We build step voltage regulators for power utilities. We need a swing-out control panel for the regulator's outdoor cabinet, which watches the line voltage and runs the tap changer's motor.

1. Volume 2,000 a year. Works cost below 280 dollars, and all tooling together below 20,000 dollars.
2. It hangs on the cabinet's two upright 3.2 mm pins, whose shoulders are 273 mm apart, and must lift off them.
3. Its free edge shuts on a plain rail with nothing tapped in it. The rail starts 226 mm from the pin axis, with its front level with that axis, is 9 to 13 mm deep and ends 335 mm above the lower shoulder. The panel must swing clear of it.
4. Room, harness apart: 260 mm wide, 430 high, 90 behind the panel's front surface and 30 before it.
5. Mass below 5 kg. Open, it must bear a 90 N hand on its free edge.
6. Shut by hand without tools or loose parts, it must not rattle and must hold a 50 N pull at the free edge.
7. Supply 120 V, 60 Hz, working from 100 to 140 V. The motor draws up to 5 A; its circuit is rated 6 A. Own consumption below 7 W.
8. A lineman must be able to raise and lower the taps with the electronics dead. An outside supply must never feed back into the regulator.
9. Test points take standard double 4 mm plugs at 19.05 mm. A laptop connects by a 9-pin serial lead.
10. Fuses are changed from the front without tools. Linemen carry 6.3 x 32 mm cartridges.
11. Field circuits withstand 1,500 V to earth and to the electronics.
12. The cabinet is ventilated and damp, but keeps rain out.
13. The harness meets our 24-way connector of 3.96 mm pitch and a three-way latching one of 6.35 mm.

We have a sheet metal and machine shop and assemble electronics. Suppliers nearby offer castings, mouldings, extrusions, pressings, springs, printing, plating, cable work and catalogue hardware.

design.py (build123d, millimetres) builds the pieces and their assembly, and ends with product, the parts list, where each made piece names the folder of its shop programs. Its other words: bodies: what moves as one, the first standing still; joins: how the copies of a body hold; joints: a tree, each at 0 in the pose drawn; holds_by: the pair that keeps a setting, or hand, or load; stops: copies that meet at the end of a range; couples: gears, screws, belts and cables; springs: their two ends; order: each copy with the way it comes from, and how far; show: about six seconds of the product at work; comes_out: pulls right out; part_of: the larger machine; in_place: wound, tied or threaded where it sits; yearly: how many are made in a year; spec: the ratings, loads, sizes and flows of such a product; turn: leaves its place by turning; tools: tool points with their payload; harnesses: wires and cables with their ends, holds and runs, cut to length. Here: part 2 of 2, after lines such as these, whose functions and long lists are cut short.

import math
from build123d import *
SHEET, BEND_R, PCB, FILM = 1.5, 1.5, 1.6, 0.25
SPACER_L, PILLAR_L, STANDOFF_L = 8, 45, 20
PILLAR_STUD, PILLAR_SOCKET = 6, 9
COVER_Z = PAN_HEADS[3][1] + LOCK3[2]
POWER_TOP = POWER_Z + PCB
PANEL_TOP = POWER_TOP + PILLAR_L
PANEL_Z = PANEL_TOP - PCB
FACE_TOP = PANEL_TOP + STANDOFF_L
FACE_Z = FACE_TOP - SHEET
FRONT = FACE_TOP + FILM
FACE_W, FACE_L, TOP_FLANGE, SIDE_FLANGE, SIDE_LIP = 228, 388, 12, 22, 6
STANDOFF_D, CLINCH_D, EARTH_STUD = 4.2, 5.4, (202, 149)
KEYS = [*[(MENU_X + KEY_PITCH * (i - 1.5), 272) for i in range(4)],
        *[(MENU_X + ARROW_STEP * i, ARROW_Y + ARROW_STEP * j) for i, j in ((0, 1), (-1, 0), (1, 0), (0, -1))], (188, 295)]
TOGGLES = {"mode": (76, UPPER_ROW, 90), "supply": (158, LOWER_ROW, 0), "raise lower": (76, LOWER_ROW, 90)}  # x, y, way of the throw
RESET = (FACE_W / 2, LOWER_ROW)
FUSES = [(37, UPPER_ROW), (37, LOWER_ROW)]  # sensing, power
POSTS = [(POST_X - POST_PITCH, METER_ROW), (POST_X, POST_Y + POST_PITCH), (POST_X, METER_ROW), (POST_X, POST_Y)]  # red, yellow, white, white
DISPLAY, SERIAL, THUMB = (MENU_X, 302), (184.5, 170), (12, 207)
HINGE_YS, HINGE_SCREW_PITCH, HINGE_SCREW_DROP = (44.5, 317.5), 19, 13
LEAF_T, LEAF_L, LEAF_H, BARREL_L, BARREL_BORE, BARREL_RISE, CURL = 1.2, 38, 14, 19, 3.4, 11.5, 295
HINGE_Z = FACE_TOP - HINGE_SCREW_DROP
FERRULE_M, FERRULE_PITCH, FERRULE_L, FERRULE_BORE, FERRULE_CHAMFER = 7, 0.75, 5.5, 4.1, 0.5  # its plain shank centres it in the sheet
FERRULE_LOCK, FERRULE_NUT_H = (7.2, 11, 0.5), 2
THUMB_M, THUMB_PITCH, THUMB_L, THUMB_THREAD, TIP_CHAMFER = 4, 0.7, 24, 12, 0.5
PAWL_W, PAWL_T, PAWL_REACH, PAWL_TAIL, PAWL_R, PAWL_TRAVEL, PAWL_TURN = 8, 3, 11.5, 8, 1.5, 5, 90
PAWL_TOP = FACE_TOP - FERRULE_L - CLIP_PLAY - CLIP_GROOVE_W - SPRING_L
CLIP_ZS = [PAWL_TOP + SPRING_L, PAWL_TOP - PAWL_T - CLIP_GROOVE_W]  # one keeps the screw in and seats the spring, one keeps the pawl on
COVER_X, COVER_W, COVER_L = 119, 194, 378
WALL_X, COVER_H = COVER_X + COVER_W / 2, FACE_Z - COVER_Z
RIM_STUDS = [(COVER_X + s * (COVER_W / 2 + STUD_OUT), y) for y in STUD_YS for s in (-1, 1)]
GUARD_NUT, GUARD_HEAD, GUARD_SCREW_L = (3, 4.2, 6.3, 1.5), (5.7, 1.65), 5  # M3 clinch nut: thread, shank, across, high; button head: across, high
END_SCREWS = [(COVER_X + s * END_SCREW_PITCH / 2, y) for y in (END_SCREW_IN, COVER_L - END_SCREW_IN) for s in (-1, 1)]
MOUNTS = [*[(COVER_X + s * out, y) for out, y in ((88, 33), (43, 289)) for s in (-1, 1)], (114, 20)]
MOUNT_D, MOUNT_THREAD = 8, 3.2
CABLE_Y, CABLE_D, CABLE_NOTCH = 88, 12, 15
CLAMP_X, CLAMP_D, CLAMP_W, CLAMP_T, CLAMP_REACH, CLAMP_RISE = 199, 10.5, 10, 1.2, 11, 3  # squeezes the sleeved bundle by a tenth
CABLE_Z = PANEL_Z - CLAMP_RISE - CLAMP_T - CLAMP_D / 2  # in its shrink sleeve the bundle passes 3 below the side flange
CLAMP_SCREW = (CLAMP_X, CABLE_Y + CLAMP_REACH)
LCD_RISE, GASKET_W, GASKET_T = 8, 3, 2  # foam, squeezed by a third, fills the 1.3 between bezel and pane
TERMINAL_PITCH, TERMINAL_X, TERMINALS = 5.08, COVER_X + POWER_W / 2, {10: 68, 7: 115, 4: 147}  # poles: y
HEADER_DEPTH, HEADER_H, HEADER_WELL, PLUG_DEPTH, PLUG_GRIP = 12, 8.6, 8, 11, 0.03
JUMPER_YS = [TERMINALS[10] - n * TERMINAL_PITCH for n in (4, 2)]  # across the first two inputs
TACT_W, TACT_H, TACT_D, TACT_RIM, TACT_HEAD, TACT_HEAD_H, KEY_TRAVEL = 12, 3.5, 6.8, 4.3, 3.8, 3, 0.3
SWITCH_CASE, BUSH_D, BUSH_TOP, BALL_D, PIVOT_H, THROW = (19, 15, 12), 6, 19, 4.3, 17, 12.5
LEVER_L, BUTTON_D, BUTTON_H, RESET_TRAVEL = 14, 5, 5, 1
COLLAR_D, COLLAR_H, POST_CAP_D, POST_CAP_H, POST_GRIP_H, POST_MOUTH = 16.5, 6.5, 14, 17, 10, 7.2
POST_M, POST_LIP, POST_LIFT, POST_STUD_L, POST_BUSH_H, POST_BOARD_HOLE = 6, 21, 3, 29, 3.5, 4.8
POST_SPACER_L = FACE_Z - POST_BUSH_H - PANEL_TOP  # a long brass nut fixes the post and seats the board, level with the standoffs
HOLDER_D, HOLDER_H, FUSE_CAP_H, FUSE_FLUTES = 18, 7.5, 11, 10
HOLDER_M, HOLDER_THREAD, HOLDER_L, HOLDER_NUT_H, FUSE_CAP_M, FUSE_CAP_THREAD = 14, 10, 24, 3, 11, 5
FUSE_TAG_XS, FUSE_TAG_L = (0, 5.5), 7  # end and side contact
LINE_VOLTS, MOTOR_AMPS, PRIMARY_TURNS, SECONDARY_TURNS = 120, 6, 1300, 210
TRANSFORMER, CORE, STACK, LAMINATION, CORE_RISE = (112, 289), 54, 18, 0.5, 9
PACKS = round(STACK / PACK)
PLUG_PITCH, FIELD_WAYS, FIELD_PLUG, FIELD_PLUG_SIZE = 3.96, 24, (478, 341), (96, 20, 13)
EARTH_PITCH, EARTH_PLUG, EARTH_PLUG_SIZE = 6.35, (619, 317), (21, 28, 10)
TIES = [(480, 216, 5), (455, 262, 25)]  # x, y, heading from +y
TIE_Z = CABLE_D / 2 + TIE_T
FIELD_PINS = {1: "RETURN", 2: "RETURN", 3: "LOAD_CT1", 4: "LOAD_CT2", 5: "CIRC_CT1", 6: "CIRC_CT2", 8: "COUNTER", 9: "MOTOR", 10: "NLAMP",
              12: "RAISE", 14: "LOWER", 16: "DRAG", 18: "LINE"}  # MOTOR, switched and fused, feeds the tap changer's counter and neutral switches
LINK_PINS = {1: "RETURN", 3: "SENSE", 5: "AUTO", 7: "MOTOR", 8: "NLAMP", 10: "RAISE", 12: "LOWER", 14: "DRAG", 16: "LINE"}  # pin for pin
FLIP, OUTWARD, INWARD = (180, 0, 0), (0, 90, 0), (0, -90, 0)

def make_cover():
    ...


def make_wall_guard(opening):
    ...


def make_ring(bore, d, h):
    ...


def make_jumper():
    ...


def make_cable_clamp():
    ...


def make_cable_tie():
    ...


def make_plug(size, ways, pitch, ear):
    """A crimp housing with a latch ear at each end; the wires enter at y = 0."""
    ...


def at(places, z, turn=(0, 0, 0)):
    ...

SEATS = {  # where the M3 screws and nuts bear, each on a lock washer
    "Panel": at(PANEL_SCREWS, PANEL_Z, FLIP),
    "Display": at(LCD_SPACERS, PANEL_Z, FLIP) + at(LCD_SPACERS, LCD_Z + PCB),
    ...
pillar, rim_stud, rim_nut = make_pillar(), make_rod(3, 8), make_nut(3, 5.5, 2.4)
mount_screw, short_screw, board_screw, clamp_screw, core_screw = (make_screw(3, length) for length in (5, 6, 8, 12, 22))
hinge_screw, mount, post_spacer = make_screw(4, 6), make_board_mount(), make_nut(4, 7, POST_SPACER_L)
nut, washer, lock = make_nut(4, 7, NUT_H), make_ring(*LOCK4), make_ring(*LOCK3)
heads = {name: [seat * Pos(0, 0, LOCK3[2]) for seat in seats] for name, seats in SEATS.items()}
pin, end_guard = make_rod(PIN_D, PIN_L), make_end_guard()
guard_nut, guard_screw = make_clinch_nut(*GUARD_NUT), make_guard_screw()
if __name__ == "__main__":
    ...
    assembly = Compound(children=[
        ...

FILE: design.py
        *[Location((TERMINAL_X + PLUG_DEPTH, y, POWER_TOP + HEADER_H / 2)) * make_jumper() for y in JUMPER_YS],  # Jumper
        *[place * mount for place in at(MOUNTS, COVER_Z + SHEET)],  # Board mount
        *[place * mount_screw for place in heads["Mount"]],  # Mount screw
        Location((0, 0, 0)) * make_cover(),  # Cover-1
        *[place * mount_screw for place in heads["Cover"]],  # Cover screw
        *[place * rim_stud for place in at(RIM_STUDS, FACE_TOP, FLIP)],  # Rim stud
        *[place * rim_nut for place in heads["Rim"]],  # Rim nut
        *[Location((COVER_X, y, COVER_Z), way) * end_guard for y, way in ((0, 0), (COVER_L, 180))],  # End guard
        *[place * guard_nut for place in at(END_SCREWS, COVER_Z + SHEET)],  # Guard nut
        *[place * guard_screw for place in at(END_SCREWS, COVER_Z - SHEET, FLIP)],  # Guard screw
        Location(Plane.YZ.offset(WALL_X - SHEET / 2)) * make_wall_guard(0),  # Cable guard-1
        Location(Plane.YZ.offset(WALL_X - SHEET / 2)) * make_wall_guard(1),  # Slot guard-1
        Location((*CLAMP_SCREW, PANEL_Z), FLIP) * make_ring(3.2, 6, CLAMP_RISE),  # Clamp spacer-1
        Location((CLAMP_X, CABLE_Y, CABLE_Z)) * make_cable_clamp(),  # Cable clamp-1
        heads["Clamp"][0] * clamp_screw,  # Clamp screw-1
        *[seat * lock for seats in SEATS.values() for seat in seats],  # Lock washer
        *[Location((x, y, TIE_Z), way) * make_cable_tie() for x, y, way in TIES],  # Cable tie
        Location((*FIELD_PLUG, FIELD_PLUG_SIZE[2] / 2)) * make_plug(FIELD_PLUG_SIZE, FIELD_WAYS, PLUG_PITCH, 1),  # Field plug-1
        Location((*EARTH_PLUG, EARTH_PLUG_SIZE[2] / 2), 180) * make_plug(EARTH_PLUG_SIZE, 3, EARTH_PITCH, 4),  # Earth plug-1
    ])


def copies(piece, last, first=1):
    return [f"{piece}-{n}" for n in range(first, last + 1)]


def made(folder, material, finish):
    return {"folder": folder, "material": material, "finish": finish}


def bought(name, material, finish, grams, *threads, **more):
    return {"bought": name, "material": material, "finish": finish, "grams": grams, "threads": list(threads), **more}


def thread(male, d, pitch, z0, z1):
    return {"male": male, "d": d, "pitch": pitch, "from": [0, 0, z0], "to": [0, 0, z1]}


def put(names, way, travel=40):
    return {"put": names, "from": way, "travel": travel}


def screws(name, way, last, first=1, kind="screw"):
    """Two steps: the lock washers, then their M3 screws or nuts."""
    before = [group for group, seats in SEATS.items() for _ in seats].index(name)
    return put(copies("Lock washer", before + last, before + first), way), put(copies(f"{name} {kind}", last, first), way)


ABOVE, BELOW, RIGHT, LEFT, FAR, NEAR = [0, 0, 1], [0, 0, -1], [1, 0, 0], [-1, 0, 0], [0, 1, 0], [0, -1, 0]
COLOURS = {"Red": "#c0242a plastic", "Yellow": "#dcc51c plastic", "White": "#f0ebe4 plastic"}
COLLARS = ["Red collar-1", "Yellow collar-1", *copies("White collar", 2)]
POST_CAPS = [name.replace("collar", "cap") for name in COLLARS]
BLOCKS = dict(zip(("Input", "Alarm", "Link"), TERMINALS))
POST = "insulated binding post 4 mm, M4 stud, 15 A 1000 V"
HOLDER = "panel fuse holder 6.3 x 32, screw cap, 15 A 250 V"
TACT = "sealed key switch 12 mm, square head, 2.6 N, 24 V 50 mA"
TOGGLE = "board power toggle switch with support bracket, flat lever, DPDT, {}, 10 A 125 V, 6 A 250 V, 1/4 hp"
ACTIONS = {"Mode": "on-on-on, three detents", "Toggle": "on-off-on, three detents", "Jog": "sprung to centre off"}
SWITCHES, LEVERS = ([f"{name} {part}-1" for name in ACTIONS] for part in ("switch", "lever"))
PUSH = "board power push button with support bracket, DPDT, momentary, 10 A 125 V, 6 A 250 V"
LCD = "LCD module 20 x 2, 116 x 37, with header, 5 V 0.3 W"
DSUB = "D-sub DE-9 socket, vertical, high profile, with board locks"
EDGING = "grommet edging strip for 1.5 mm sheet, cut to length"
YELLOW_ZINC = "#a8873c yellow zinc"
AMPS = {**dict.fromkeys(("LINE", "RETURN", "AUTO", "RAISE", "LOWER"), MOTOR_AMPS), "MOTOR": 1, "DRAG": 1, "SENSE": 0.25}
DRAW_UP = 360 * PAWL_TRAVEL / THUMB_PITCH

FIELD_HARNESS = {
    "name": "Field", "after": "Cable clamp-1",
    "ends": {"board": {"board": "Power board-1", "ref": "J1", "after": "Pillar screw-1"},
             "stud": {"on": "Earth stud-1", "by": "ring M4", "at": [*EARTH_STUD, FACE_Z], "out": NEAR, "row": BELOW},
             "field": {"on": "Field plug-1", "drawn": "Field plug-1", "by": f"KK 396 {FIELD_WAYS}", "at": [*FIELD_PLUG, FIELD_PLUG_SIZE[2] / 2], "out": NEAR, "row": RIGHT},
             "earth": {"on": "Earth plug-1", "drawn": "Earth plug-1", "by": "Mini-Fit 3", "pitch": EARTH_PITCH, "at": [*EARTH_PLUG, EARTH_PLUG_SIZE[2] / 2], "out": FAR, "row": RIGHT}},
    "holds": {"clamp": {"by": "Cable clamp-1", "at": [CLAMP_X, CABLE_Y, CABLE_Z], "along": RIGHT},
              "sleeve": {"at": [280, 86, 43], "along": [1, -0.1, -0.2]}, "branch": {"at": [467, 246, TIE_Z], "along": [-0.6, 0.8, 0]},
              **{f"tie{n}": {"by": f"Cable tie-{n}", "at": [x, y, TIE_Z], "along": [-math.sin(math.radians(way)), math.cos(math.radians(way)), 0]}
                 for n, (x, y, way) in enumerate(TIES, 1)}},
    "runs": [["board", 120, [158, 40, 43], [160, 72, 43], "clamp"],
             ["stud", 105, [190, 120, 45], [172, 102, 45], "clamp"],
             {"via": ["clamp", 80, "sleeve"], "cover": "shrink"},
             {"via": ["sleeve", 286, [322, 84, 34], [372, 84, 18], [422, 110, 10], [458, 158, 8], "tie1", 33, "branch", 20, "tie2"], "cover": "spiral"},
             ["tie2", 88, "field"],
             ["branch", 250, [481, 289, 38], [517, 309, 44], [562, 326, 38], [605, 345, 20], "earth"]],
    "wires": [["RETURN", "board.1", "earth.1", "AWG18 white", MOTOR_AMPS], ["PE", "stud.1", "earth.3", "AWG18 green"],
              *[[net, f"board.{pin}", f"field.{pin + 2}", "AWG18 black", AMPS.get(net, 0.2)] for pin, net in FIELD_PINS.items() if pin > 1]]}
LINK_HARNESS = {
    "name": "Panel link", "after": "Panel screw-1",
    "ends": {"power": {"board": "Power board-1", "ref": "J2"}, "panel": {"board": "Panel board-1", "ref": "J2"}},
    "runs": [{"via": ["panel", 125, [145, 130, 36], "power"], "cover": "sleeve"}],
    "wires": [[net, f"power.{pin}", f"panel.{pin}", "AWG18 black", AMPS.get(net, 0.2)] for pin, net in LINK_PINS.items()]}
FUSE_HARNESS = {
    "name": "Fuse leads", "after": "Panel screw-1",
    "ends": {"panel": {"board": "Panel board-1", "ref": "J1"},
             **{f"fuse{n}": {"on": f"Fuse holder-{n}", "by": "solder", "at": [x + FUSE_TAG_XS[1] / 2, y, FRONT - HOLDER_L - FUSE_TAG_L], "out": BELOW, "row": RIGHT,
                             "pitch": FUSE_TAG_XS[1]} for n, (x, y) in enumerate(FUSES, 1)}},
    "runs": [["panel", 70, [50, 92, 27], "fuse1"], ["panel", 110, [56, 70, 27], "fuse2"]],
    "wires": [["MOTOR", "panel.1", "fuse2.2", "AWG18 black", MOTOR_AMPS], ["FEED", "panel.3", "fuse2.1", "AWG18 black", MOTOR_AMPS],
              ["FEED", "panel.5", "fuse1.1", "AWG18 black", AMPS["SENSE"]], ["SENSE", "panel.7", "fuse1.2", "AWG18 black", AMPS["SENSE"]]]}
RIBBON = {
    "name": "Ribbon", "after": "Panel screw-1",
    "ends": {"power": {"board": "Power board-1", "ref": "J3", "exit": FAR}, "panel": {"board": "Panel board-1", "ref": "J3", "exit": NEAR}},
    "runs": [["panel", 106, "power"]],
    "cables": [{"kind": "ribbon 26-way", "from": "panel", "to": "power", "amps": 0.1}]}

product = {
    "name": "Step voltage regulator control panel",
    "yearly": 2000,
    "part_of": "step voltage regulator",
    "pieces": {
        "Faceplate": made("faceplate", "steel DC01", YELLOW_ZINC),
        "Overlay": made("overlay", "PC", "#b9bbb4 plastic"),
        "Lamp lens": made("lamp_lens", "PC", "#4b5058 plastic, lit"),  # a smoked, translucent diffuser
        "Display pane": made("display_pane", "PC", "clear"),
        "Cover": made("cover", "steel DC01", YELLOW_ZINC),
        "End guard": made("end_guard", "PC", "#d8d2cc plastic"),
        "Hinge leaf": made("hinge_leaf", "stainless steel 304", "stainless steel"),
        "Thumbscrew": made("thumbscrew", "free-cutting steel 11SMnPb30", "nickel"),
        "Ferrule": made("ferrule", "free-cutting steel 11SMnPb30", "nickel"),
        "Pawl": made("pawl", "mild steel S235", YELLOW_ZINC),
        "Pawl spring": made("pawl_spring", "spring steel", "zinc steel"),
        "Display gasket": made("display_gasket", "foam", "black foam"),
        "Key cap": made("key_cap", "PC", "black plastic"),
        "Panel board": made("panel_board", "FR4", "#12502f plastic"),
        "Power board": made("power_board", "FR4", "#12502f plastic"),
        "Bobbin": made("bobbin", "PBT-GF30 V0", "black plastic"),
        "Bobbin pin": made("bobbin_pin", "brass C260", "tin"),
        "Primary winding": made("primary", "copper winding", "copper"),
        "Secondary winding": made("secondary", "copper winding", "copper"),
        "Coil wrap": made("coil_wrap", "insulation winding", "yellow plastic"),
        "Core E": made("core_e", "electrical steel M400-50A", "steel"),
        "Core I": made("core_i", "electrical steel M400-50A", "steel"),
        "Standoff": {"bought": "STANDOFF M3x20"},
        "Clinch nut": {"bought": "CLINCH M4"},
        "Guard nut": bought("self-clinching nut M3, steel, for sheet from 1 mm", "steel", "zinc steel", 0.3, thread(False, 3, 0.5, -0.9, GUARD_NUT[3])),
        "Earth stud": {"bought": "STUD M4x10"},
        "Ferrule nut": bought("thin panel nut M7 of pitch 0.75, hexagon 10, 2 thick, brass", "brass", "nickel", 0.8, thread(False, FERRULE_M, FERRULE_PITCH, 0, FERRULE_NUT_H)),
        "E-clip": {"bought": "DIN6799 3.2"},
        "Hinge screw": {"bought": "ISO7045 M4x6"},
        "Guard screw": bought("button head screw M3 x 5, hexagon socket, with nylon locking patch", "steel", "zinc steel", 0.5, thread(True, 3, 0.5, 0, -GUARD_SCREW_L)),
        "Core screw": {"bought": "ISO7045 M3x22"},
        "Clamp screw": {"bought": "ISO7045 M3x12"},
        "Pad washer": {"bought": "ISO7089 M4"},
        **{f"{name} nut": {"bought": "ISO4032 M4"} for name in ("Earth", "Post")},
        "Ferrule washer": bought("internal tooth lock washer for M7 bushes, 7.2 x 11 x 0.5", "spring steel", "zinc steel", 0.2),
        "Lock washer": bought("spring lock washer M3, DIN 127 B, 3.1 x 6.2 x 0.8", "spring steel", "zinc steel", 0.11),
        **{f"{name} washer": bought("spring lock washer M4, DIN 127 B, 4.1 x 7.6 x 0.9", "spring steel", "zinc steel", 0.18) for name in ("Earth", "Post", "Hinge")},
        **{f"{name} screw": {"bought": "ISO7045 M3x8"} for name in ("Panel", "Pillar")},
        **{f"{name} screw": {"bought": "ISO7045 M3x6"} for name in ("Display", "Spacer")},
        **{f"{name} screw": {"bought": "ISO7045 M3x5"} for name in ("Mount", "Cover")},
        **{f"{name} spacer": bought(f"hexagon standoff M3 x {length}, female-female, 5.5 across flats, steel", "steel", "zinc steel", 1.3, thread(False, 3, 0.5, 0, length))
           for name, length in (("Display", LCD_RISE), ("Core", CORE_RISE))},
        "Post spacer": bought("hexagon standoff M4 x 15, tapped through, 7 across flats, brass", "brass", "nickel", 4, thread(False, 4, 0.7, 0, POST_SPACER_L)),
        "Clamp spacer": bought("aluminium round spacer M3 x 3, plain, outside 6", "aluminium", "aluminium", 0.2),
        "Board mount": bought("rubber buffer mount 8 x 8 M3, two tapped steel ends", "rubber CR", "black rubber", 1.5,
                              thread(False, 3, 0.5, 0, MOUNT_THREAD), thread(False, 3, 0.5, SPACER_L, SPACER_L - MOUNT_THREAD)),
        "Pillar": bought("male-female hexagon standoff M3 x 45 + 6, 5.5 across flats, aluminium", "aluminium", "aluminium", 3.2,
                         thread(True, 3, 0.5, PILLAR_L, PILLAR_L + PILLAR_STUD), thread(False, 3, 0.5, 0, PILLAR_SOCKET)),
        "Rim stud": {"bought": "STUD M3x8"},
        "Rim nut": {"bought": "ISO4032 M3"},
        "Fuse holder": bought(HOLDER, "bakelite", "black plastic", 9, thread(True, HOLDER_M, 1, 0, -HOLDER_THREAD),
                              thread(False, FUSE_CAP_M, 1, HOLDER_H, HOLDER_H - FUSE_CAP_THREAD - 1)),
        "Fuse cap": bought(HOLDER, "bakelite", "black plastic", 4, thread(True, FUSE_CAP_M, 1, 0, -FUSE_CAP_THREAD)),
        "Holder nut": bought("panel nut M14 x 1", "steel", "zinc steel", 2, thread(False, HOLDER_M, 1, 0, HOLDER_NUT_H)),
        "Sensing fuse": bought("cartridge fuse 6.3 x 32, 0.25 A 250 V, time-lag", "glass", "nickel", 2),
        "Power fuse": bought("cartridge fuse 6.3 x 32, 6 A 250 V, time-lag", "glass", "nickel", 2),
        "Post stud": bought(POST, "brass", "brass", 6, thread(True, 4, 0.7, 0, -POST_STUD_L), thread(True, POST_M, 1, COLLAR_H, POST_LIP)),
        **{f"{name} collar": bought(POST, "PA6", finish, 1.4) for name, finish in COLOURS.items()},
        **{f"{name} cap": bought(POST, "PA6", finish, 3, thread(False, POST_M, 1, 0, POST_LIP - POST_LIFT - COLLAR_H)) for name, finish in COLOURS.items()},
        "Post bush": bought("nylon insulating washer 4.1 x 14 x 3.5", "PA6", COLOURS["White"], 0.5),
        "Key switch": bought(TACT, "PA6", "black plastic", 0.9),
        "Key plunger": bought(TACT, "acetal (POM)", "grey plastic", 0.2),
        "Lamp": bought("LED 5 mm red 10 mA on a 9.5 mm spacer", "epoxy", "red, lit", 0.5),
        "Neutral lamp": bought("high-brightness neon lamp 5 x 13 on a 5 mm spacer, 1.5 mA at 120 V through 33k", "glass", "red, lit", 0.5),
        **{f"{name} switch": bought(TOGGLE.format(action), "brass", "nickel", 10) for name, action in ACTIONS.items()},
        **{f"{name} lever": bought(TOGGLE.format(action), "brass", "chrome", 1) for name, action in ACTIONS.items()},
        "Reset switch": bought(PUSH, "brass", "nickel", 10),
        "Reset button": bought(PUSH, "PA6", "black plastic", 0.2),
        "Serial socket": bought(DSUB, "steel", YELLOW_ZINC, 12),
        "Serial insert": bought(DSUB, "PBT-GF30", "#4a9be0 plastic", 1),
        "Display": bought(LCD, "FR4", "black paint", 25),
        "Display glass": bought(LCD, "glass", "#7d8798, lit", 20),
        **{f"{name} header": bought(f"pluggable terminal header 5.08, {poles} poles, 300 V 12 A", "PA6", "#5fb878 plastic", 0.4 * poles) for name, poles in BLOCKS.items()},
        **{f"{name} plug": bought(f"pluggable screw terminal plug 5.08, {poles} poles, 300 V 12 A", "PA6", "#5fb878 plastic", 1.7 * poles) for name, poles in BLOCKS.items()},
        "Jumper": bought("insulated insertion bridge 5.08, 2 poles, 300 V 12 A", "brass", "black plastic", 0.5),
        "Slot guard": bought(EDGING, "LDPE", "#d8d2cc plastic", 2, flexible=True),
        "Cable guard": bought(EDGING, "LDPE", "black plastic", 0.6, flexible=True),
        "Cable clamp": bought("nylon P-clip 10.5 mm, 10 wide, M3", "PA6", "black plastic", 1, flexible=True),
        "Cable tie": bought("cable tie 2.5 x 100, nylon, 80 N", "PA6", COLOURS["White"], 0.3, flexible=True),
        "Field plug": bought("crimp housing 3.96, 24 ways, 7 A 250 V", "PA6", COLOURS["Yellow"], 14),
        "Earth plug": bought("latching crimp housing 6.35, 3 ways, 9 A 600 V", "PA6", COLOURS["White"], 4),
    },
    "bodies": {
        "frame": ["Faceplate-1"],
        "thumbscrew": ["Thumbscrew-1", *copies("E-clip", 2)],
        "pawl": ["Pawl-1"],
        "reset": ["Reset button-1"],
        **{name: [lever] for name, lever in zip(TOGGLES, LEVERS)},
        **{f"key {n}": [f"Key plunger-{n}", f"Key cap-{n}"] for n in range(1, 10)},
        **{f"post {n}": [cap] for n, cap in enumerate(POST_CAPS, 1)},
        **{f"fuse cap {n}": [f"Fuse cap-{n}"] for n in (1, 2)},
    },
    "joins": [
        *[[name, "Faceplate-1", "press"] for name in [*copies("Standoff", 17), *copies("Rim stud", 6), *copies("Clinch nut", 4), "Earth stud-1"]],  # self-clinched: the steel flows into an undercut
        *[[name, "Overlay-1", "glue"] for name in ["Faceplate-1", "Display pane-1", *copies("Lamp lens", 14)]],
        *[[name, "Panel board-1", "solder"] for name in [*copies("Key switch", 9), *copies("Lamp", 13), "Neutral lamp-1", *SWITCHES, "Reset switch-1", "Serial socket-1", "Display-1"]],
        *[[f"Key cap-{n}", f"Key plunger-{n}", "press"] for n in range(1, 10)],
        *[[name, "Bobbin-1", "glue"] for name in copies("Bobbin pin", 4)],  # epoxy
        *[[name, "Power board-1", "solder"] for name in [*copies("Bobbin pin", 4), *[f"{block} header-1" for block in BLOCKS]]],
        *[[f"{side} winding-1", "Bobbin-1", "glue"] for side in ("Primary", "Secondary")],  # varnish
        *[[f"{side} winding-1", f"Bobbin pin-{n}", "solder"] for n, side in enumerate(["Primary"] * 2 + ["Secondary"] * 2, 1)],
        *[[f"Coil wrap-{n}", f"{side} winding-1", "glue"] for n, side in enumerate(("Primary", "Secondary"), 1)],
        *[[f"Core {kind}-{n}", f"Core E-{n - 1 or 2}", "glue"] for kind, first in (("E", 2), ("I", 1)) for n in range(first, PACKS + 1)],  # tapped shut, then varnished
        ["Display gasket-1", "Display pane-1", "glue"],  # self-adhesive
        *[[f"{block} plug-1", f"{block} header-1", "press"] for block in BLOCKS],  # held by contact springs and a latch, and pulled by hand
        *[[name, "Cover-1", "clamp"] for name in ["Slot guard-1", "Cable guard-1"]],
        *[[name, "Cover-1", "press"] for name in copies("Guard nut", 4)],
        *[[name, "Input plug-1", "clamp"] for name in copies("Jumper", 2)],  # by the plug's own screw cages
        ["Serial insert-1", "Serial socket-1", "crimp"],
    ],
    "joints": [
        {"name": "thumbscrew", "type": "hinge", "on": "frame", "moves": "thumbscrew", "at": [*THUMB, FRONT], "axis": BELOW, "range": [0, DRAW_UP]},
        {"name": "pawl", "type": "turn-slide", "on": "frame", "moves": "pawl", "at": [*THUMB, PAWL_TOP], "axis": ABOVE, "range": {"slide": [0, PAWL_TRAVEL], "turn": [-PAWL_TURN, 0]}},
        {"name": "reset", "type": "slide", "on": "frame", "moves": "reset", "at": [*RESET, FRONT], "axis": BELOW, "range": [0, RESET_TRAVEL]},
        *[{"name": name, "type": "hinge", "on": "frame", "moves": name, "at": [x, y, PANEL_TOP + PIVOT_H], "axis": LEFT if way else FAR, "range": [-THROW, THROW],
           "holds_by": pair} for (name, (x, y, way)), *pair in zip(TOGGLES.items(), SWITCHES, LEVERS)],  # raise lower is held at off only, and springs back there
        *[{"name": f"key {n}", "type": "slide", "on": "frame", "moves": f"key {n}", "at": [x, y, PANEL_TOP + TACT_H], "axis": BELOW, "range": [0, KEY_TRAVEL]}
          for n, (x, y) in enumerate(KEYS, 1)],
        *[{"name": f"post {n}", "type": "screw", "on": "frame", "moves": f"post {n}", "at": [x, y, FRONT], "axis": ABOVE, "pitch": 1, "range": [0, 360 * POST_LIFT]}
          for n, (x, y) in enumerate(POSTS, 1)],
        *[{"name": f"fuse cap {n}", "type": "screw", "on": "frame", "moves": f"fuse cap {n}", "at": [x, y, FRONT], "axis": ABOVE, "pitch": 1,
           "range": [0, 360 * FUSE_CAP_THREAD], "comes_out": True} for n, (x, y) in enumerate(FUSES, 1)],
    ],
    "stops": [{"joint": "pawl.slide", "at": 0, "between": ["Pawl-1", "E-clip-2"]},
              *[{"joint": "pawl.turn", "at": angle, "between": ["Pawl-1", "Standoff-17"]} for angle in (-PAWL_TURN, 0)]],
    "couples": [{"follows": "pawl.slide", "drive": "thumbscrew", "ratio": THUMB_PITCH / 360, "between": ["Pawl-1", "Thumbscrew-1"]}],
    "springs": [{"copy": "Pawl spring-1", "from": ["pawl", [*THUMB, PAWL_TOP]], "to": ["thumbscrew", [*THUMB, CLIP_ZS[0]]]}],
    "harnesses": [FUSE_HARNESS, LINK_HARNESS, RIBBON, FIELD_HARNESS],
    "order": [
        {"put": ["Faceplate-1"]},
        put([*copies("Standoff", 17), *copies("Rim stud", 6), "Earth stud-1"], ABOVE), put(copies("Clinch nut", 4), LEFT, 8),
        put(["Overlay-1"], ABOVE), put([*copies("Lamp lens", 14), "Display pane-1"], BELOW), put(["Display gasket-1"], BELOW),
        put(copies("Hinge leaf", 2), RIGHT), put(copies("Hinge washer", 4), RIGHT), put(copies("Hinge screw", 4), RIGHT),
        put(["Ferrule-1", *copies("Fuse holder", 2)], ABOVE), put(["Ferrule washer-1"], BELOW), put(["Ferrule nut-1", *copies("Holder nut", 2)], BELOW),
        put(["Thumbscrew-1"], ABOVE), put(["E-clip-1"], LEFT), put(["Pawl spring-1"], BELOW), put(["Pawl-1"], BELOW), put(["E-clip-2"], LEFT),
        put([*copies("Post stud", 4), *COLLARS, *POST_CAPS], ABOVE),
        put(copies("Post bush", 4), BELOW), put(copies("Post spacer", 4), BELOW),
        {"group": "panel", "steps": [
            {"put": ["Panel board-1"]},
            put([*copies("Key switch", 9), *copies("Key plunger", 9), *copies("Lamp", 13), "Neutral lamp-1", *SWITCHES, *LEVERS,
                 "Reset switch-1", "Reset button-1", "Serial socket-1", "Serial insert-1"], ABOVE),
            put([*copies("Key cap", 9), *copies("Display spacer", 4)], ABOVE), *screws("Display", BELOW, 4),
            put(["Display-1", "Display glass-1"], ABOVE), *screws("Display", ABOVE, 8, 5)]},
        put(["@panel"], BELOW, 60), *screws("Panel", BELOW, 9), *[put(copies(name, 4), BELOW) for name in ("Pad washer", "Post washer", "Post nut")],
        put([*copies("Cable tie", 2), "Field plug-1", "Earth plug-1"], ABOVE),
        put(["Clamp spacer-1"], BELOW), put(["Cable clamp-1"], BELOW), *screws("Clamp", BELOW, 1), put(["Earth washer-1"], BELOW), put(["Earth nut-1"], BELOW),
        put(copies("Pillar", 6), BELOW),
        {"group": "transformer", "steps": [
            {"put": ["Bobbin-1"]}, put(copies("Bobbin pin", 4), BELOW),
            {"put": ["Primary winding-1", "Secondary winding-1"], "in_place": "wound"}, {"put": copies("Coil wrap", 2), "in_place": "wound"},
            *[put(copies(f"Core {kind}", PACKS, first)[::2], way) for kind, first, way in (("E", 1, LEFT), ("E", 2, RIGHT), ("I", 1, RIGHT), ("I", 2, LEFT))]]},
        {"group": "power", "steps": [
            {"put": ["Power board-1"]},
            put([*[f"{block} header-1" for block in BLOCKS], *copies("Core spacer", 4)], ABOVE), *screws("Spacer", BELOW, 4),
            put(["@transformer"], ABOVE), *screws("Core", ABOVE, 4), put(copies("Board mount", 5), BELOW), *screws("Mount", ABOVE, 5)]},
        put(["@power"], BELOW, 60), *screws("Pillar", BELOW, 6),
        {"group": "cover", "steps": [
            {"put": ["Cover-1"]}, put(copies("Guard nut", 4), ABOVE), put(["Cable guard-1"], ABOVE), put(["Slot guard-1"], RIGHT),
            put(copies("End guard", 2), BELOW), put(copies("Guard screw", 4), BELOW)]},
        put(["@cover"], BELOW, 90), *screws("Rim", BELOW, 6, kind="nut"), *screws("Cover", BELOW, 5),
        {"group": "inputs", "steps": [{"put": ["Input plug-1"]}, put(copies("Jumper", 2), RIGHT)]},
        put(["@inputs"], RIGHT), put(["Alarm plug-1", "Link plug-1"], RIGHT),
        put(["Sensing fuse-1", "Power fuse-1"], ABOVE), put(copies("Fuse cap", 2), ABOVE),
    ],
    "show": [
        {"move": {"supply": -THROW}, "seconds": 0.7}, {"light": True, "seconds": 0.6},
        {"move": {"mode": -THROW}, "seconds": 0.6}, {"move": {"raise lower": THROW}, "seconds": 0.6},
        {"move": {"raise lower": -THROW}, "seconds": 0.8}, {"move": {"raise lower": 0}, "seconds": 0.4},
        {"move": {"reset": RESET_TRAVEL}, "seconds": 0.4}, {"move": {"reset": 0, "key 9": KEY_TRAVEL}, "seconds": 0.4},
        {"move": {"key 9": 0, "mode": THROW}, "seconds": 0.8}, {"move": {"post 1": 720, "post 3": 720}, "seconds": 1},
        {"move": {"pawl.turn": -PAWL_TURN}, "seconds": 0.4}, {"move": {"thumbscrew": DRAW_UP}, "seconds": 1},
    ],
    "spec": {
        "volts": LINE_VOLTS, "amps": MOTOR_AMPS, "hz": 60, "ka": 0.2, "watts": 5, "watts_lost": 5, "cooling": "AN",
        "mates": [["Power fuse-1", "fuse 6x32"], ["Sensing fuse-1", "fuse 6x32"], ["Core E-1", f"EI core {CORE}"], ["Bobbin-1", f"EI bobbin {CORE}"]],
        "loads": [{"on": f"Hinge leaf-{n}", "newtons": 100, "way": way, "at": [FACE_W + LEAF_T, y, HINGE_Z + BARREL_RISE]}  # its weight and a hand on the open panel
                  for n, (y, way) in enumerate(zip(HINGE_YS, (LEFT, RIGHT)), 1)],
        "swap": {"pull": FAR, "grip": "Faceplate-1", "release": "thumbscrew", "live": False, "tools": False},
    },
}
